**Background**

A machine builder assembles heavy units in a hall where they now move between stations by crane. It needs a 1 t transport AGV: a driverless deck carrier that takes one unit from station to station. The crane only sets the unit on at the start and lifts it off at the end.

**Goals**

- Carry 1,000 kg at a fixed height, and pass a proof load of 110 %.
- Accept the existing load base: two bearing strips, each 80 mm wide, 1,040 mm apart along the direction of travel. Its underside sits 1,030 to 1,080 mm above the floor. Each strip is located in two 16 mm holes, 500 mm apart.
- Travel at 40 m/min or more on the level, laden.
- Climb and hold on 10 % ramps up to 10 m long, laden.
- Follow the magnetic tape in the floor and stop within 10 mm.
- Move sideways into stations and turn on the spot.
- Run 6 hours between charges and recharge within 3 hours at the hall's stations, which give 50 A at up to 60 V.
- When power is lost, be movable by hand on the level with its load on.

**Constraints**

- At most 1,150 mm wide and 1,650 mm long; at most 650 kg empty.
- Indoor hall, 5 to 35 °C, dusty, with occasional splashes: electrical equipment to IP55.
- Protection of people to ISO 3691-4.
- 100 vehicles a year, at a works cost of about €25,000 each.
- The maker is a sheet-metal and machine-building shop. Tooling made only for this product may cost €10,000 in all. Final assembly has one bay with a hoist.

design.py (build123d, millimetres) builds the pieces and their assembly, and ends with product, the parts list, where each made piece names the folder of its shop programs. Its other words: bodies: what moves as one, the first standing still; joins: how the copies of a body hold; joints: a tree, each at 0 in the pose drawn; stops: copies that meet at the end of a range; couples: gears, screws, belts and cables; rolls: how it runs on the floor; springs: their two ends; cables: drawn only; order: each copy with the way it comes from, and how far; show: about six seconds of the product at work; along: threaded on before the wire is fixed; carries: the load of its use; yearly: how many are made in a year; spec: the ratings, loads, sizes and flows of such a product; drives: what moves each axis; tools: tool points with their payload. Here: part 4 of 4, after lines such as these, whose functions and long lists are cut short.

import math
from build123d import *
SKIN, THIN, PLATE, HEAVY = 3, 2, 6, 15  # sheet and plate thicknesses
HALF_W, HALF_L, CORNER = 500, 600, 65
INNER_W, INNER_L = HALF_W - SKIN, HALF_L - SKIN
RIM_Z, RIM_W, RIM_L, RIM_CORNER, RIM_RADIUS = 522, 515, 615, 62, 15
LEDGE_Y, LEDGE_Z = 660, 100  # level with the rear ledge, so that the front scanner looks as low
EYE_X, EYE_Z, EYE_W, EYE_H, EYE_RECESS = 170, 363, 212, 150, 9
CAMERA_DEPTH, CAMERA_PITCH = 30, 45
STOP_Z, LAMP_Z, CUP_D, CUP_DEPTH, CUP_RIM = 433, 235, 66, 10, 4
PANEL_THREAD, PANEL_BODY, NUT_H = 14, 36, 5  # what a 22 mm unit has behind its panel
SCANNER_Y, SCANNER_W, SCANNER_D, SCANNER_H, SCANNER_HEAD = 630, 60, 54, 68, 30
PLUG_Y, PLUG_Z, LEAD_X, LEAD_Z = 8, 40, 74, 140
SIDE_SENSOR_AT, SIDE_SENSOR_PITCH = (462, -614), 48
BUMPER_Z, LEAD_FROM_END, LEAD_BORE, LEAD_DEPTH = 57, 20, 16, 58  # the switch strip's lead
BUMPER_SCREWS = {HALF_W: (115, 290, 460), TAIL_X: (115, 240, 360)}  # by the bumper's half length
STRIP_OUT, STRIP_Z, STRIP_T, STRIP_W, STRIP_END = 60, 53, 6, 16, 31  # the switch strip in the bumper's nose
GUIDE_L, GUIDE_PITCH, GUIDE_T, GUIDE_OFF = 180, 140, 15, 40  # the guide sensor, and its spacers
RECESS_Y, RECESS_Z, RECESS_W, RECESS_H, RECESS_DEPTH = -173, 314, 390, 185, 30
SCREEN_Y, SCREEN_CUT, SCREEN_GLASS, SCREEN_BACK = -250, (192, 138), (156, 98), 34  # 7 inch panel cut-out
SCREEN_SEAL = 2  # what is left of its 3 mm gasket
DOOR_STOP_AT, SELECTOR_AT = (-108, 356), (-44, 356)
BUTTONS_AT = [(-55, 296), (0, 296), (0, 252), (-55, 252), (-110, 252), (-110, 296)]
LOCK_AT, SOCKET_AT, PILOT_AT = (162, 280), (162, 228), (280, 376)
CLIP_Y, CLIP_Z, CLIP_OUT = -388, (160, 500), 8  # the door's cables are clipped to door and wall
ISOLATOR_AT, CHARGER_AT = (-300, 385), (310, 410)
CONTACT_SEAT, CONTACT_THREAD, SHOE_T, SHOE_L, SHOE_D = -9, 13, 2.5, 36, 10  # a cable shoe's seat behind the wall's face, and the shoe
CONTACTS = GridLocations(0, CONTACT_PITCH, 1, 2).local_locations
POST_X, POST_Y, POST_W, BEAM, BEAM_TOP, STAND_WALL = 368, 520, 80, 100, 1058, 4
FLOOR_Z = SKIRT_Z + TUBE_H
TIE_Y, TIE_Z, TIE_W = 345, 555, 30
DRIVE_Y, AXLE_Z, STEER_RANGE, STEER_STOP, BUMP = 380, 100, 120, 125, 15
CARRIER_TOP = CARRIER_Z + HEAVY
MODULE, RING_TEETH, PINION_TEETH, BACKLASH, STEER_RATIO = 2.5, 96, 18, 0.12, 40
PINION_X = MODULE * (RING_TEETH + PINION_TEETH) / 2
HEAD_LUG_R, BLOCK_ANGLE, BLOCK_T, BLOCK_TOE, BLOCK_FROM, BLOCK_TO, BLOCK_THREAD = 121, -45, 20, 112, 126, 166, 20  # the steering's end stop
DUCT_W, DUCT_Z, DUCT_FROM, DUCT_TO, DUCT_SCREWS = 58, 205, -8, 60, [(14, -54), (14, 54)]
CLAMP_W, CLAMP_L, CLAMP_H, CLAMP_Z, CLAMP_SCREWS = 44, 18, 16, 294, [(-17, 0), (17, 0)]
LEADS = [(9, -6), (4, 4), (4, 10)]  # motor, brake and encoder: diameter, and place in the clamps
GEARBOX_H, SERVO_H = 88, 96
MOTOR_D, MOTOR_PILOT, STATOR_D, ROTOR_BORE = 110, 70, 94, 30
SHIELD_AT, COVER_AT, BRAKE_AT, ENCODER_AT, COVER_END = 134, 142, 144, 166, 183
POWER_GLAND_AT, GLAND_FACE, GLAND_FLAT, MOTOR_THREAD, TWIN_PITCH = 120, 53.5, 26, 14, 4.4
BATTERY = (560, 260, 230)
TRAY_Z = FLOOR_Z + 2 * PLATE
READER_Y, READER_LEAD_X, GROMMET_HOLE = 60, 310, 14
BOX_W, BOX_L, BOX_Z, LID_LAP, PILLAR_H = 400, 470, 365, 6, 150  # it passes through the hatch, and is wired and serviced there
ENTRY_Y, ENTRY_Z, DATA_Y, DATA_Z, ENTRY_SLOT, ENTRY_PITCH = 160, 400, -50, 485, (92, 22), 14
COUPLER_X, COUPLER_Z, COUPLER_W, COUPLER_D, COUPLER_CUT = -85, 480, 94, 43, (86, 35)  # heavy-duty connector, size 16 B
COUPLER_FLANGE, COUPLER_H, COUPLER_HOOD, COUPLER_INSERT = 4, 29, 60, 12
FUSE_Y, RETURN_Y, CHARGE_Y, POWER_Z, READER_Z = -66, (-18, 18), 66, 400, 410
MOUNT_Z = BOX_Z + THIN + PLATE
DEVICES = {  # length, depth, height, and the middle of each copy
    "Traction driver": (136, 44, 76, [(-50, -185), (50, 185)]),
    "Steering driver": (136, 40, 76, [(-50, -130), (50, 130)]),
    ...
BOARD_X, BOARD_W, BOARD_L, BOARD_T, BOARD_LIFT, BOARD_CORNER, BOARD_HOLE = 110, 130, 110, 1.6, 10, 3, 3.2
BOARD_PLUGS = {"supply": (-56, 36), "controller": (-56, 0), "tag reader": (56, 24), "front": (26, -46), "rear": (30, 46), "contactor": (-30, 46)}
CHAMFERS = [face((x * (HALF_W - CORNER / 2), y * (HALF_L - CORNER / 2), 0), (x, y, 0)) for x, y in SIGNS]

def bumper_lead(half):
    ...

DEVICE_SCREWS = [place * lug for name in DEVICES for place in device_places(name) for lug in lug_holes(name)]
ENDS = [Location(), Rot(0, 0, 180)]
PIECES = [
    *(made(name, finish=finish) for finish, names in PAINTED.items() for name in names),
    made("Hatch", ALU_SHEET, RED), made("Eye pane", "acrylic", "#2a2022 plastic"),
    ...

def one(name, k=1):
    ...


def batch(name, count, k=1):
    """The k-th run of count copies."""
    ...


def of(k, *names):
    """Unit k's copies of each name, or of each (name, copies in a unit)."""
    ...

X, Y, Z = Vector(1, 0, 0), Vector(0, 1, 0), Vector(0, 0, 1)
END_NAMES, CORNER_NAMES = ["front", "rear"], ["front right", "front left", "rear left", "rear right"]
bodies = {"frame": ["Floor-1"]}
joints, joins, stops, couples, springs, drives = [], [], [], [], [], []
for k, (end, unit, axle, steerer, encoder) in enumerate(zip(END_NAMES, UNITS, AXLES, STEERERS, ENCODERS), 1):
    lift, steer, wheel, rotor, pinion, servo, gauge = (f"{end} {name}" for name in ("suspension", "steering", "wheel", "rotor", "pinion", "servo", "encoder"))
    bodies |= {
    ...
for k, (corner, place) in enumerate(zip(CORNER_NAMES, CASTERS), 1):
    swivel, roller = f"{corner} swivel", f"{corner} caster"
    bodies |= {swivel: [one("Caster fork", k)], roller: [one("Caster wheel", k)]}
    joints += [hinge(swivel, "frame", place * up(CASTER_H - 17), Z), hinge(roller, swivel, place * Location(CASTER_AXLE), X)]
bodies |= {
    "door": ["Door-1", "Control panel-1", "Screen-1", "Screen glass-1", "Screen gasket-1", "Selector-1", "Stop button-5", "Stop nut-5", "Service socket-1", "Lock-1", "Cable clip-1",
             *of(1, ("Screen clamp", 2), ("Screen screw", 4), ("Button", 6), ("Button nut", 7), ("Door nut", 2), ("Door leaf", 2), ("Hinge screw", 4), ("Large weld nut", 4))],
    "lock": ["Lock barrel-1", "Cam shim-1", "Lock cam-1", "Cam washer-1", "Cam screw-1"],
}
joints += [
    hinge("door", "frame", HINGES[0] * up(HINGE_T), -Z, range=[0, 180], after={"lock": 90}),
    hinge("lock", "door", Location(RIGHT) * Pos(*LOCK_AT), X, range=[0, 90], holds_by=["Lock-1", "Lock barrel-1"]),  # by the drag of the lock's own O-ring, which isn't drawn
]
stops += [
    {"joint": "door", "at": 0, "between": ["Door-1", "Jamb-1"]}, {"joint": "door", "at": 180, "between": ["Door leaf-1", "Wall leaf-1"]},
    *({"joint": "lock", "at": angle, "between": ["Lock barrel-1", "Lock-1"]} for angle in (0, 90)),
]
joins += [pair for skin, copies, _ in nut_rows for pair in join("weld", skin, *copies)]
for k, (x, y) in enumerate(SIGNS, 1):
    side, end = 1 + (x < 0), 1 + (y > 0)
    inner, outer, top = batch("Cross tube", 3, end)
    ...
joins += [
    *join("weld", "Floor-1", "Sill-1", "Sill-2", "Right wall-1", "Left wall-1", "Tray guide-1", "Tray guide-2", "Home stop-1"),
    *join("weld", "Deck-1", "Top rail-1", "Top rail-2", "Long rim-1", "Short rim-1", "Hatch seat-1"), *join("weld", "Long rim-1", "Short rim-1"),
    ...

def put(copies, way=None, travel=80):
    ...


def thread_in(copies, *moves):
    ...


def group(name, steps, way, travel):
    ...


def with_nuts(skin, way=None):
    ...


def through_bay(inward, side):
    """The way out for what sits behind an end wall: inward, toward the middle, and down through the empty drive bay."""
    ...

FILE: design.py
def cassette(k):
    """One steer-drive unit, built on the bench and raised into the frame."""
    out = X if k == 1 else -X  # along the axle, toward the motor
    across = Y if k == 1 else -Y
    each = lambda *names: of(k, *names)
    rotor = [put(each("Rotor shaft")), put(each("Magnet rotor"), out, 100),
             put(each("Front bearing inner", "Front bearing outer"), -out, 50), put(each("Rear bearing inner", "Rear bearing outer"), out, 50), put(each("Brake key"), across, 10)]
    motor = [put(each("Motor housing")), put(each("Stator"), out, 60), *group(f"rotor {k}", rotor, out, 110), put(each("Shaft seal"), -out, 40), put(each("Sun key"), across, 10), put(each("End shield"), out, 55),
             put(each("Brake", "Brake disc"), out, 40), put(each(("Brake screw", 3)), out, 35), put(each("Pulse encoder", "Pulse disc"), out, 20), put(each(("Pulse encoder screw", 2)), out, 15),
             put(each("Brake cover"), out, 45), put(each(("Motor screw", 4)), out, 65), put(each("Motor gland"), Z, 15), put(each("Twin gland"), across, 15)]
    fork = [put(each("Fork head")), put(each("Fork leg"), -Z), put(each(("Gusset", 2)), out), thread_in(each("Cable duct"), out * -28, Z * -100), put(each(("Duct screw", 2)), -Z, 15),
            put(each("Slewing gear", "Slewing hub"), Z), put(each(("Fork screw", 8)), -Z, 35), put(each("Cable clamp"), out, 20), put(each(("Clamp screw", 2)), out, 30), put(each(("Clamp nut", 2)), -out, 10),
            put(each("Wheel reducer", "Wheel flange", "Wheel sun"), out, 100), *group(f"motor {k}", motor, out, 40), put(each(("Flange screw", 6)), out, 40),
            put(each("Wheel core", "Tyre"), -out, 70), put(each(("Wheel screw", 6)), -out, 35)]
    base = [put(each("Drive base")), put(each(("Base dowel", 2)), Z, 15), put(each(("Guide post", 4)), Z, 20), put(each(("Post screw", 4)), -Z, 40)]
    steps = [put(each("Carrier")), put(each(("Ball bushing", 4)), Z, 70), put(each("Steering reducer", "Steering output", "Steering sun"), Z, 50), put(each(("Reducer screw", 4)), -Z, 20),
             put(each("Steering motor", "Steering rotor"), Z, 40), put(each(("Servo screw", 4)), Z, 100), put(each("Angle encoder", "Angle encoder shaft"), Z, 50), put(each(("Angle encoder screw", 3)), -Z, 20),
             put(each("Encoder gear"), -Z, 30), put(each("Gear set screw"), -out.rotate(Axis.Z, 180 / PINION_TEETH), 12), put(each("Pinion"), -Z, 30), put(each("Pinion washer"), -Z, 10), put(each("Pinion screw"), -Z, 20),
             put(each(("Gear shroud", 2)), -Z, 45), put(each(("Shroud screw", 4)), -Z, 15), *group(f"base {k}", base, -Z, 210), put(each(("Bushing screw", 16)), Z, 20),
             *group(f"fork {k}", fork, -Z, 150), put(each(("Hub screw", 8)), Z, 35), put(each("Stop block"), out.rotate(Axis.Z, BLOCK_ANGLE), 70), put(each(("Block screw", 2)), Z, 35),
             put(each(("Jack nut", 2)), Z, 15), put(each(("Jack screw", 2)), Z, 75), put(each(("Seat stud", 4)), Z, 30),
             *(put(each((name, 4)), Z, travel) for name, travel in (("Bump washer", 100), ("Bump nut", 95), ("Spring", 230), ("Spring seat", 70), ("Seat nut", 55), ("Seat lock nut", 45)))]
    return [*group(f"cassette {k}", steps, -Z, 500), put(each(("Rail washer", 4)), -Z, 10), put(each(("Rail screw", 4)), -Z, 35)]


def corner(k):
    out = CHAMFERS[k - 1].z_dir
    panel = one("Front corner panel", k) if k < 3 else one("Rear corner panel", k - 2)
    steps = [put(panel), put(one("Stop cup", k), out, 40), put(of(k, "Stop button", "Lamp"), out, 70), put(of(k, "Stop nut", "Lamp nut"), -out, 40)]
    return [*group(f"corner {k}", steps, out, 70), put(batch("Corner screw", 4, k), out, 12)]


def end_fittings(k):
    out, right, name = (-Y, X, "Front") if k == 1 else (Y, -X, "Rear")
    scanner = [put(one("Scanner guard", k)), put(of(k, "Scanner", "Scanner window"), Z), put(batch("Scanner screw", 2, 2 * k - 1), right, 10), put(batch("Scanner screw", 2, 2 * k), -right, 10)]
    guide = [put(one("Guide plate", k)), put(batch("Guide spacer", 2, k), -out, 10), put(one("Guide sensor", k), -out, 20), put(batch("Guide sensor screw", 2, k), -out, 25)]
    return [*group(f"scanner {k}", scanner, out, 70), put(batch("Guard screw", 4, k), Z, 10), put(one("Wall grommet", k), -out, 10), put(one("Scanner plug", k), right, 15),
            *group(f"guide {k}", guide, -Z, 60), put(one(f"{name} bumper rail"), out, 20), put(batch("Bumper screw", 6, k), out, 20), put(one("Bumper grommet", k), -out, 15),
            put(one(f"{name} bumper"), right, 1000), put(one(f"{name} switch strip"), -right, 1000), put(one("Bumper cap", 2 * k - 1), right, 10), put(one("Bumper cap", 2 * k), -right, 10)]


def eye(k):
    camera = [put(one("Camera carrier", k)), put(one("Camera", k), -Y, 40), put(batch("Camera screw", 2, k), Y, 10)]
    way = through_bay(Y, 1 if k == 1 else -1)
    return [thread_in(one("Eye pane", k), *way), {"group": f"camera {k}", "steps": camera}, thread_in(f"@camera {k}", *way), thread_in(batch("Pane screw", 4, k), *way)]


def portal(k):
    near, far = batch("Beam cap", 2, k) if k == 1 else batch("Beam cap", 2, k)[::-1]
    return group(f"portal {k}", [put(one("Beam", k)), put(batch("Post", 2, k), -Z), put(batch("Foot", 2, k), -Z), put(near, X), put(far, -X)], Z, 40)


order = [
    put("Floor-1"), put(batch("Sill", 2), -Z), *(step for k in (1, 2) for step in group(f"tray guide {k}", with_nuts(one("Tray guide", k)), Z, 30)), put("Home stop-1", Z, 30),
    put(batch("Mid upright", 4), Z), put(["Cross tube-1", "Cross tube-4"], Z, 360), put(batch("Box rail", 2), Z, 230), put(batch("Top rail", 2), Z), put(batch("Tie bar", 2), Z, 60),
    put(batch("End upright", 4), -Z), put(["Cross tube-2", "Cross tube-3"], -Y), put(["Cross tube-5", "Cross tube-6"], Y),
    *(put(of(k, "Caster pad", "Mirrored caster pad"), way, 450) for k, way in ((1, -Y), (2, Y))),
    *group("nose", [*with_nuts("Front wall-1"), put(batch("Eye frame", 2), Y), *with_nuts("Ledge-1", -Z), put("Hood-1", -Y)], -Y, 100),
    *group("tail", [*with_nuts("Rear wall-1"), *with_nuts("Rear skirt-1", -Z), *group("rear ledge", with_nuts("Rear ledge-1"), Y, 30), put("Hood-2", Y)], Y, 200),
    *group("right side", [*with_nuts("Right wall-1"), put(batch("Jamb", 2), -X)], X, 50), *group("left side", with_nuts("Left wall-1"), -X, 50),
    *group("deck", [put("Deck-1"), put("Hatch seat-1", -Z), put("Long rim-1", Z, 100), put("Short rim-1", -X), put(batch("Deck pad", 4), Z)], Z, 100),
    *eye(1), *eye(2), *(step for k in range(1, 5) for step in corner(k)), *end_fittings(1), *end_fittings(2),
    put("Side sensor-1", Z, 30), put(batch("Side sensor screw", 2), Z, 15), put("Tag reader-1", -Z), put(batch("Reader screw", 2), -Z, 45), put("Floor grommet-1", Z, 15),
    *group("isolator", [put("Stop cup-5"), put("Isolator-1", X, 32), put("Isolator nut-1", -X, 35)], -X, 80),
    *group("charger", [put(["Charging plate-1", *batch("Charging contact", 2)]), put(batch("Cable shoe", 2), X, 25), put(batch("Contact nut", 2), X, 20)], -X, 40), put(batch("Charger screw", 4), -X, 20),
    thread_in("Speaker-1", *through_bay(-Y, 1)), put(batch("Speaker screw", 4), Y, 15), put("Antenna-1", Y, 45), thread_in("Antenna nut-1", *through_bay(-Y, -1)), put("Pilot lamp-1", X, 25), put("Pilot nut-1", -X, 20), put("Cable clip-2", -X, 20),
    *cassette(1), *cassette(2), put(batch("Cable clamp", 2, 2), Z, 20), put(batch("Clamp screw", 4, 2), Z, 30),
    *(put(of(k, "Caster plate", "Caster fork", "Caster wheel"), -Z, 200) for k in range(1, 5)), put(batch("Caster screw", 16), -Z, 25),
    *group("door", [
        *with_nuts("Door-1"), put("Control panel-1", -X), put("Cable clip-1", -X, 20), *group("screen", [put(["Screen-1", "Screen glass-1"]), put("Screen gasket-1", -X, 40)], X, 80),
        put(batch("Screen clamp", 2), -X, 40), put(batch("Screen screw", 4), -X, 15),
        put(["Stop button-5", "Selector-1", "Service socket-1", *batch("Button", 6)], X), put(["Lock-1", "Lock barrel-1"], X, 30), put(["Stop nut-5", *of(1, ("Button nut", 7), ("Door nut", 2))], -X, 40),
        *(put(of(k, "Wall leaf", "Door leaf"), X, 20) for k in (1, 2)), put(batch("Hinge screw", 4), X, 15)], X, 100),
    put(batch("Hinge screw", 4, 2), X, 15), *(thread_in(copy, X * -25, Y * -100, X * -1000) for copy in ("Cam shim-1", "Lock cam-1", "Cam washer-1", "Cam screw-1")),
    thread_in(batch("Runner", 2), Z * 10, X * -820), put(batch("Runner screw", 4), Z, 15),
    *group("control box", [
        put("Control box-1"), put("Mounting plate-1", Z, 170), put(batch("Entry plate", 3), X, 15), put(batch("Entry plate", 3, 2), -X, 15),
        *(step for k, way in ((1, -Y), (2, Y)) for step in (put(of(k, "Drive socket", "Drive plug"), way, 20), put(batch("Socket screw", 4, k), way, 15), put(batch("Socket nut", 4, k), -way, 10))),
        put([copy for name, (*_, middles) in DEVICES.items() for copy in batch(name, len(middles))], Z, 10), put(batch("Device screw", len(DEVICE_SCREWS)), Z, 10),
        put(of(1, ("Board spacer", 4), ("Lid pillar", 6)), Z, 10), put("IO board-1", Z, 160), put(batch("Board screw", 4), Z, 10)], Z, 270),
    put(batch("Box screw", 4), Z, 20), put(batch("Power gland", 4), -X, 20), put(batch("Gland nut", 4), X, 15), put("Reader gland-1", X, 20), put("Gland nut-5", -X, 15),
    # The open box is wired through the hatch, and only then shut.
    *group("lid", [put("Box lid-1"), put("Lid gasket-1", -Z, 20)], Z, 120), put(batch("Lid washer", 6), Z, 10), put(batch("Lid screw", 6), Z, 15),
    *group("battery", [put("Battery tray-1"), put("Battery-1", Z), put(batch("Battery screw", 2), -Y, 20), put(batch("Battery screw", 2, 2), Y, 20)], -X, 810),
    put(batch("Tray washer", 2), Z, 10), put(of(1, ("Tray screw", 2), ("Tray stop screw", 2)), Z, 20),
    put("Battery cover-1", -X), put(batch("Cover screw", 8), -X, 15),
    put("Hatch-1", Z, 30), put(batch("Hatch screw", 8), Z, 20),
    put(batch("Stand dowel", 4), Z, 30), *portal(1), *portal(2), put(batch("Stand screw", 16), Z, 30),
]


def cable(d, *path, place=Location(), finish="black rubber"):
    """A cable along a path of corners, each rounded. A body's name fixes the corners that follow it to that body."""
    corners, body = [], "frame"
    for item in path:
        if isinstance(item, str):
            body = item
        else:
            corners.append((body, (place * Pos(*item)).position))
    ways = [(b - a).normalized() for (_, a), (_, b) in zip(corners, corners[1:])]
    through = [(*corners[0], ways[0])]
    for (body, corner), before, after in zip(corners[1:], ways, ways[1:]):
        lead = BEND * d * math.tan(math.radians(before.get_angle(after)) / 2)
        through += [(body, corner - before * lead, before), (body, corner + after * lead, after)] if lead > 0.01 else [(body, corner, after)]
    return {"d": d, "finish": finish, "through": [[body, list(point), list(way)] for body, point, way in [*through, (*corners[-1], ways[-1])]]}


def slot(middle, hole):
    """The y of one of an entry plate's six holes."""
    return middle + ENTRY_PITCH * (hole - 2.5)


def over(side, lane, y, z):
    """A corner in one of the six lanes that run between the springs and the uprights."""
    return side * (LANE_X + LANE_PITCH * lane), y, z


def entry(side, lane):
    """The last stretch of a cable: out of its lane and through an entry plate, to the plug on the terminal block."""
    y = slot(-ENTRY_Y, lane)
    return [over(side, lane, y, ENTRY_Z), (side * PLUG_ROW, y, ENTRY_Z)]


def riser(x, z, side, lane):
    """Up behind an end wall between the eyes, round the springs, and down to the box."""
    return [(x, -RISER_Y, z), over(side, lane, -530, z), over(side, lane, -320, z), over(side, lane, -260, ENTRY_Z), *entry(side, lane)]


def to_switch(side, lane, hole):
    """The last stretch of an Ethernet lead: through an upper entry plate, to its own port."""
    (x, _, top), y = TOPS["Network switch"][0], slot(DATA_Y, hole)
    return [over(side, lane, y, DATA_Z), (x + 14 * side, y, DATA_Z), (x + 14 * side, y, top)]


def into_box(x, y):
    """The last stretch of a battery or charging cable, through its gland."""
    return [(x, y, POWER_Z), (DEVICES["Fuse"][3][0][0] - DEVICES["Fuse"][0] / 2, y, POWER_Z)]


def from_socket(d, aside, driver, place, finish):
    """Carries one of a drive unit's leads on inside the box, from its socket to its driver."""
    x, (_, y, top) = COUPLER_X + aside, TOPS[driver][0]
    return cable(d, (x, COUPLER_INSERT - BOX_L / 2, COUPLER_Z), (x, y, COUPLER_Z), (x, y, top), place=place, finish=finish)


def hinge_loop(side, z, lane):
    """Up through the door's clip, along the hinges in a bow whose slack lets the door open flat, and through the wall's clip to its lane."""
    y = CLIP_Y + 2.5 * side
    return [(clip_x, y, z), (clip_x, y, CLIP_Z[0] + 15), "frame", (clip_x - 60, y, sum(CLIP_Z) / 2), (clip_x, y, CLIP_Z[1] - 15), (clip_x, y, LOOP_Z), over(1, lane, y, LOOP_Z), over(1, lane, -280, LOOP_Z)]


def button_link(a, b):
    """A lead between the backs of two of the door's buttons."""
    step = (b - a).normalized() * 4
    return cable(3, "door", *map(tuple, (a + step, a + step - X * 14, b - step - X * 14, b - step)), finish=PLAIN)


def jumper(d, first, second, height, finish):
    """A lead inside the control box, between the tops of two devices, each given as (name, copy, x, y from its middle)."""
    ends = [(TOPS[name][k - 1][0] + x, TOPS[name][k - 1][1] + y, TOPS[name][k - 1][2]) for name, k, x, y in (first, second)]
    return cable(d, ends[0], (*ends[0][:2], height), (*ends[1][:2], height), ends[1], finish=finish)


BEND, RISER_Y, PLUG_H, LOOP_Z, LANE_X, LANE_PITCH = 3.2, 586, 7, 530, 250, 12
PLUG_ROW = DEVICES["Terminal block"][3][0][0] + DEVICES["Terminal block"][1] / 2
TOPS = {name: [(x, y, MOUNT_Z + height) for x, y in middles] for name, (_, _, height, middles) in DEVICES.items()}
TOPS["IO board"] = [(BOARD_X, 0, MOUNT_Z + BOARD_LIFT + BOARD_T + PLUG_H)]
PLUS, ORANGE, GREEN, PLAIN, YELLOW, VIOLET = (f"{colour} rubber" for colour in ("red", "orange", "green", "grey", "yellow", "#6a3d9a"))

# 48 V rail, which floats: battery plus (51.2 V, 100 A) > isolator > 80 A fuse > Contactor-1 > busbar, and battery minus > busbar, on single cores of 16 mm2.
#   The precharge relay bridges Contactor-1 for 2 s before it closes (1.1 A). The chopper on the busbar cuts in above the 58.4 V of a full charge, and burns what the battery can't take back.
#   Each driver has a 30 A fuse and a twin lead of 4 mm2 from the busbar. The converter has a 10 A fuse ahead of Contactor-1, and its minus on the busbar.
#   The charging plate (50 A) has its plus through Contactor-2 and the 80 A fuse, and its minus on the busbar. The battery reports to the controller on CAN.
# 24 V rail, on twin leads: converter (10 A) > IO board (4 A fuse) > terminal blocks > screen, sensors and lamps; converter > both controllers, the switch and the drivers' logic and brake outputs.
# Each drive unit has one keyed plug on the box. Traction motor (20 A, 50 A peak), on 4 x 2.5 mm2, brake (24 V, 1 A) and pulse encoder: its traction driver.
#   Steering motor (6 A, 18 A peak), on 4 x 1 mm2, its own encoder and the absolute encoder: its steering driver.
# Safety controller, by way of the terminal blocks: two channels from each stop button, the 8.2 kilohm loop of each bumper strip, and both outputs and four field inputs of each scanner.
#   It also reads the wheel and steering encoders, picks the scanners' fields by speed and direction (0.6 m at full speed), and watches the speed:
#   0.3 m/s on ramps, and when it runs sideways or spins, with lamps and speaker on; 0.2 m/s with a field muted, from which it stops within a bumper's 30 mm.
#   A scanner stops it on the drivers' ramp of 1 m/s2; torque goes off and the brakes close at rest. A stop button or bumper also drops Contactor-1, until the reset button is pressed.
# Lamps, speaker, four buttons, selector, side sensor and Contactor-2: IO board; the sixth button switches the converter on. Guide sensors, tag reader, battery and drivers: CAN.
#   The bus ends in 120 ohm on the IO board, and in the rear traction driver, whose own terminator is switched on.
# The switch has a port each for both scanners, both cameras, screen, radio and both controllers; it powers the cameras and the radio.
# The scanners' Ethernet couplers are drawn as part of the terminal blocks; the small plugs, and the ties along the lanes, aren't drawn
cables = []
for end, place, half in zip(END_NAMES, ENDS, BUMPER_SCREWS):
    lift, steer, y = f"{end} suspension", f"{end} steering", -DRIVE_Y
    duct_z, rise_x, bight_z = DUCT_Z + THIN + 5, DUCT_FROM + THIN + CLAMP_H / 2, TIE_Z + PLATE + CLAMP_H / 2
    plug_y, plug_top = -BOX_L / 2 - COUPLER_H - COUPLER_HOOD / 2, COUPLER_Z + COUPLER_D / 2
    starts = [[(POWER_GLAND_AT, y, AXLE_Z + STATOR_D / 2), (POWER_GLAND_AT, y, duct_z)]]
    for along, start, out, aside in ((ENCODER_AT - TWIN_PITCH / 2, 42, 94, 12), (ENCODER_AT + TWIN_PITCH / 2, 19, 100, 19)):  # brake, pulse encoder
        starts += [[(along, y + start, AXLE_Z), (along, y + out, AXLE_Z), (along - 56, y + out - 14, AXLE_Z + 45), (along - 66, y + aside, duct_z)]]
    for start, (d, aside), finish in zip(starts, LEADS, (ORANGE, PLAIN, GREEN)):  # 0.7 m between the two clamps takes the steering's twist and the suspension's stroke
        x, far = COUPLER_X - aside, y - 115 - aside
        cables += [cable(d, steer, *start, (rise_x, y + aside, duct_z), (rise_x, y + aside, CLAMP_Z + CLAMP_L), lift, (rise_x, y + aside, bight_z), (90 + aside, y + aside, bight_z), (90 + aside, far, bight_z),
                         "frame", (x, far, bight_z), (x, plug_y, bight_z), (x, plug_y, plug_top), place=place, finish=finish)]
    servo_z, into_plug = CARRIER_TOP + GEARBOX_H, lambda y: ("frame", (COUPLER_X + 30, y, LOOP_Z), (COUPLER_X + 30, y, plug_top))
    lead_x, sensor_y = bumper_lead(half)[0], SKIN + PLATE + GUIDE_OFF + GUIDE_T / 2 - LEDGE_Y
    plug = (PLUG_Y - SCANNER_Y, LEAD_Z)
    cables += [
        cable(6, lift, (PINION_X + 5, y + 42, servo_z + 50), (PINION_X + 5, plug_y, servo_z + 50), (PINION_X + 5, plug_y, LOOP_Z), *into_plug(plug_y), place=place, finish=ORANGE),
        cable(5, lift, (PINION_X - 5, y + 42, servo_z + 82), (PINION_X - 5, plug_y - 18, servo_z + 82), (PINION_X - 5, plug_y - 18, LOOP_Z), *into_plug(plug_y - 18), place=place, finish=GREEN),
        cable(5, lift, (-PINION_X, y + 40, CARRIER_TOP + 30), (-PINION_X, plug_y + 18, CARRIER_TOP + 30), (110, plug_y + 18, CARRIER_TOP + 30), (110, plug_y + 18, LOOP_Z), *into_plug(plug_y + 18), place=place, finish=VIOLET),
        *(from_socket(d, aside, "Traction driver", place, finish) for (d, _), aside, finish in zip(LEADS, (-20, -9, -1), (ORANGE, PLAIN, GREEN))),
        *(from_socket(d, aside, "Steering driver", place, finish) for d, aside, finish in ((6, 30, ORANGE), (5, 22, GREEN), (5, 14, VIOLET))),  # motor, its encoder, absolute encoder
        cable(5, (SCANNER_W / 2 + 26, *plug), (LEAD_X, *plug), (LEAD_X, 8 - RISER_Y, LEAD_Z), (LEAD_X, -RISER_Y, 200), (45, -RISER_Y, 250), *riser(45, 480, 1, 0), place=place),
        cable(4, (SKIN + STRIP_END - half, -LEDGE_Y - STRIP_OUT, BUMPER_Z), (lead_x, -LEDGE_Y - STRIP_OUT, BUMPER_Z), (lead_x, 25 - LEDGE_Y, BUMPER_Z), (-150, 25 - LEDGE_Y, BUMPER_Z), (-150, -RISER_Y, BUMPER_Z),
              (-150, -RISER_Y, 160), (-45, -RISER_Y, 245), *riser(-45, 480, -1, 0), place=place, finish=YELLOW),
        cable(5, (-GUIDE_L / 2, sensor_y, BUMPER_Z), (-112, sensor_y, BUMPER_Z), (-112, -RISER_Y, 95), (-112, -RISER_Y, 135), (-25, -RISER_Y, 205), *riser(-25, 495, -1, 1), place=place, finish=VIOLET),
    ]
    for side, chamfer_face in ((1, CHAMFERS[0]), (-1, CHAMFERS[1])):
        behind = lambda z, depth: tuple(chamfer_face.from_local_coords((0, z, THIN - depth)))
        cables += [
            cable(5, behind(STOP_Z, CUP_DEPTH + PANEL_BODY), behind(STOP_Z, 200), over(side, 3, -330, ENTRY_Z), *entry(side, 3), place=place, finish=YELLOW),
            cable(4, behind(LAMP_Z, PANEL_BODY), behind(LAMP_Z, 200), over(side, 4, -330, 330), over(side, 4, -290, ENTRY_Z), *entry(side, 4), place=place, finish=PLAIN),
        ]

lens_y = SKIN + PLATE + SKIN + CAMERA_DEPTH - 12 - HALF_L
radio_x, radio_y, radio_top = TOPS["Radio"][0]
cables += [
    *(cable(5, (side * EYE_X, lens_y, EYE_Z + 12.5), (side * EYE_X, lens_y, 460), over(side, 2, -530, 460), over(side, 2, -300, DATA_Z), *to_switch(side, 2, 1), finish=GREEN) for side in (1, -1)),
    cable(4, (-EYE_X, 40 + SKIN - HALF_L, EYE_Z), (-EYE_X, -530, EYE_Z), over(-1, 2, -530, ENTRY_Z), *entry(-1, 2), place=ENDS[1], finish=PLAIN),  # speaker
    cable(4, (-EYE_X, HALF_L - PANEL_BODY, EYE_Z), (-EYE_X, 530, EYE_Z), over(-1, 2, 530, 440), over(-1, 2, 300, DATA_Z), over(-1, 2, slot(DATA_Y, 5), DATA_Z), (60, slot(DATA_Y, 5), DATA_Z),
          (radio_x + 26, radio_y, radio_top + 26), (radio_x + 26, radio_y, radio_top), finish=PLAIN),  # antenna
]

back = HALF_W - RECESS_DEPTH - PANEL_BODY
chain = [SELECTOR_AT, *BUTTONS_AT, DOOR_STOP_AT]
corridor, clip_x = 454, INNER_W - CLIP_OUT
socket_x, socket_z, isolator_y = -BATTERY[0] / 2 - 24, TRAY_Z + SKIN + 175, ISOLATOR_AT[0] + 26
shoe_x, shoe_y = SHOE_D / 2 - CONTACT_SEAT - HALF_W, CHARGER_AT[0] - SHOE_L
trunk = (BUTTONS_AT[4][0], BUTTONS_AT[4][1] - 6)
spur, screen_plug = (BUTTONS_AT[4][0] - 6, BUTTONS_AT[4][1]), (SCREEN_Y + 85, BUTTONS_AT[4][1])
reader_plug = Vector(TOPS["IO board"][0]) + Vector(BOARD_PLUGS["tag reader"])
cables += [
    cable(4, (*SIDE_SENSOR_AT, LEDGE_Z), (*SIDE_SENSOR_AT, 75), (150, SIDE_SENSOR_AT[1], 75), (100, -RISER_Y, 80), (25, -RISER_Y, 150), *riser(25, 510, 1, 1), finish=PLAIN),
    cable(3, (20 - HALF_W, -PILOT_AT[0], PILOT_AT[1]), over(-1, 5, -PILOT_AT[0], ENTRY_Z), *entry(-1, 5), place=ENDS[1], finish=PLAIN),
    cable(5, (50, READER_Y, FLOOR_Z - 20), (READER_LEAD_X, READER_Y, FLOOR_Z - 20), (READER_LEAD_X, READER_Y, 340), (READER_LEAD_X, reader_plug.Y, READER_Z), (reader_plug.X, reader_plug.Y, READER_Z), tuple(reader_plug), finish=VIOLET),
    *(button_link(Vector(back, *a), Vector(back, *b)) for a, b in zip(chain, chain[1:])),
    cable(3, "door", (HALF_W - PANEL_BODY, *SOCKET_AT), (back - 20, *SOCKET_AT), (back - 20, SELECTOR_AT[0], SELECTOR_AT[1] + 5), (back, SELECTOR_AT[0], SELECTOR_AT[1] + 5), finish=PLAIN),
    cable(5, "door", (back, *trunk), (back - 17, *trunk), (back - 17, trunk[0], 200), (clip_x, trunk[0] - 60, 130), *hinge_loop(1, 130, 5), over(1, 5, -250, ENTRY_Z), *entry(1, 5), finish=YELLOW),
    cable(4, "door", (back, *spur), (back - 14, *spur), (back - 14, *screen_plug), (HALF_W - RECESS_DEPTH + SCREEN_SEAL - SCREEN_BACK, *screen_plug), finish=PLAIN),  # the screen's 24 V, out of the door's trunk
    cable(5, "door", (452, SCREEN_Y - 50, RECESS_Z - SCREEN_CUT[1] / 2 + 0.5), (452, SCREEN_Y - 50, 122), (clip_x, SCREEN_Y - 90, 122), *hinge_loop(-1, 122, 4), over(1, 4, -200, DATA_Z), *to_switch(1, 4, 3), finish=GREEN),
    cable(9, (socket_x, -38, socket_z), (-corridor, -38, socket_z), (-corridor, -130, socket_z), (-corridor, -200, POWER_Z - 30), (-corridor, isolator_y, POWER_Z - 30), finish=PLUS),
    cable(9, (-corridor, isolator_y, POWER_Z), *into_box(-corridor, FUSE_Y), finish=PLUS),
    cable(9, (socket_x, RETURN_Y[0], socket_z), (-440, RETURN_Y[0], socket_z), *into_box(-440, RETURN_Y[0])),
    *(cable(9, (shoe_x, shoe_y, CHARGER_AT[1] + contact.position.Y), (shoe_x, y, CHARGER_AT[1] + contact.position.Y), *into_box(-400, y), finish=finish)
      for contact, y, finish in zip(CONTACTS, (RETURN_Y[1], CHARGE_Y), ("black rubber", PLUS))),
    cable(4, (-socket_x, 0, socket_z), (420, 0, socket_z), (420, -265, socket_z), over(1, 5, -265, socket_z + 40), over(1, 5, -265, ENTRY_Z), *entry(1, 5), place=ENDS[1], finish=VIOLET),
    *(jumper(7, *ends, PLUS) for ends in [
        (("Fuse", 1, 10, -4), ("Contactor", 1, -18, 2), 448), (("Contactor", 2, -12, -14), ("Fuse", 1, -10, 12), 448),
        (("Contactor", 1, -18, 22), ("Busbar", 1, 20, -12), 450)]),
    *(jumper(6, *ends, PLUS) for ends in [
        (("Busbar", 1, 2, -14), ("Traction driver", 1, -46, 16), 476), (("Busbar", 1, -2, -20), ("Steering driver", 1, -34, 14), 469),
        (("Busbar", 1, 14, 14), ("Traction driver", 2, -60, -12), 491), (("Busbar", 1, 14, 2), ("Steering driver", 2, -46, -8), 493),
        (("Busbar", 1, 20, 20), ("Brake chopper", 1, -44, -8), 485)]),
    *(jumper(4, *ends, PLUS) for ends in [
        (("Fuse", 1, 12, 10), ("Converter", 1, -6, -38), 449), (("Fuse", 1, 20, 12), ("Precharge relay", 1, -12, -10), 440),
        (("Precharge relay", 1, -14, 12), ("Busbar", 1, 20, 4), 429)]),
    jumper(4, ("Busbar", 1, 4, 20), ("Converter", 1, -28, -32), 429, "black rubber"),
    *(jumper(4, *ends, PLAIN) for ends in [
        (("Converter", 1, 30, -34), ("IO board", 1, *BOARD_PLUGS["supply"]), 468), (("Converter", 1, 10, -38), ("Safety controller", 1, -40, 32), 481),
        (("Converter", 1, 28, -18), ("Controller", 1, -22, 34), 503), (("Converter", 1, 12, -28), ("Network switch", 1, -6, 24), 479),
        (("IO board", 1, *BOARD_PLUGS["front"]), ("Terminal block", 1, 4, 44), 432), (("IO board", 1, *BOARD_PLUGS["rear"]), ("Terminal block", 4, -2, -42), 427),
        (("Terminal block", 1, 2, 8), ("Terminal block", 2, 0, 6), 435), (("Terminal block", 4, -12, 0), ("Terminal block", 3, 2, -6), 428),
        (("IO board", 1, *BOARD_PLUGS["contactor"]), ("Contactor", 2, 20, -12), 473)]),
    *(jumper(4, *ends, YELLOW) for ends in [
        (("Safety controller", 1, 50, -22), ("Terminal block", 1, -6, 24), 478), (("Safety controller", 1, -40, -30), ("Terminal block", 2, 8, 32), 494),
        (("Safety controller", 1, -50, 18), ("Terminal block", 3, 0, -36), 481), (("Safety controller", 1, 44, 30), ("Terminal block", 4, -10, -30), 483),
        (("Safety controller", 1, 0, -28), ("Contactor", 1, 16, 18), 477), (("Safety controller", 1, -12, -24), ("Precharge relay", 1, 18, 10), 477),
        (("Safety controller", 1, -30, -26), ("Traction driver", 1, 14, -6), 479), (("Safety controller", 1, -6, 20), ("Traction driver", 2, -44, -16), 484),
        (("Safety controller", 1, -50, -28), ("Steering driver", 1, -10, 14), 478), (("Safety controller", 1, 38, 32), ("Steering driver", 2, -56, -10), 480)]),
    *(jumper(4, *ends, VIOLET) for ends in [  # CAN, with the drivers' 24 V
        (("Controller", 1, -18, 2), ("Traction driver", 1, 62, 16), 463), (("Traction driver", 1, -18, 16), ("Steering driver", 1, -28, -8), 463),
        (("Steering driver", 1, 40, 6), ("Steering driver", 2, -16, -14), 492), (("Steering driver", 2, -34, 12), ("Traction driver", 2, -32, -16), 463),
        (("Controller", 1, -18, 42), ("IO board", 1, *BOARD_PLUGS["controller"]), 429)]),
    *(jumper(4, *ends, GREEN) for ends in [
        (("Network switch", 1, 12, -28), ("Controller", 1, 2, 40), 478), (("Network switch", 1, 10, 16), ("Radio", 1, -18, 12), 477),
        (("Network switch", 1, 14, 32), ("Safety controller", 1, 42, -22), 478), (("Network switch", 1, 16, -4), ("Terminal block", 1, -6, 18), 477),
        (("Network switch", 1, -14, 26), ("Terminal block", 3, -6, -42), 501)]),
]

BOTH = lambda name, value: {f"{end} {name}": value for end in END_NAMES}
SWIVELS = lambda angle: {f"{corner} swivel": angle for corner in CORNER_NAMES}
product = {
    "name": "1 t transport AGV",
    "yearly": 100,
    "pieces": {name: piece for some in PIECES for name, piece in some.items()},
    "bodies": bodies, "joins": joins, "joints": joints, "stops": stops, "couples": couples, "springs": springs, "drives": drives, "cables": cables, "order": order,
    "rolls": {"along": [0, -1, 0], "wheels": [*([f"{end} wheel", one("Tyre", k)] for k, end in enumerate(END_NAMES, 1)), *([f"{corner} caster", one("Caster wheel", k)] for k, corner in enumerate(CORNER_NAMES, 1))]},
    "tools": [{"on": "Beam-1", "at": [0, 0, BEAM_TOP], "payload_kg": 1000}],  # the load lies on both beams
    "carries": [{"on": batch("Beam", 2), "newtons": 9810}],
    "show": [
        {"move": {"roll": 700}, "seconds": 1.8},
        {"move": BOTH("steering", 90) | SWIVELS(90), "seconds": 1.5},
        {"move": BOTH("steering", -45) | SWIVELS(-45), "seconds": 1.5},
        {"move": BOTH("steering", 0) | SWIVELS(180), "seconds": 0.8},
        {"move": {"roll": 0}, "seconds": 1.8},
    ],
    "spec": {
        "grams": 500000,
        "size": [2 * RIM_W, 1470, BEAM_TOP], "volts": 51.2,
        "watts": 1900, "run_hours": 6,  # all four motors at their rating; the hours are at a mean draw of 650 W
        "ip": 55,  # the control box and the motors; the body is open below
        "loads": [{"on": beam, "newtons": 5400, "way": -Z} for beam in batch("Beam", 2)],  # proof load, 110 % of the payload
    },
}
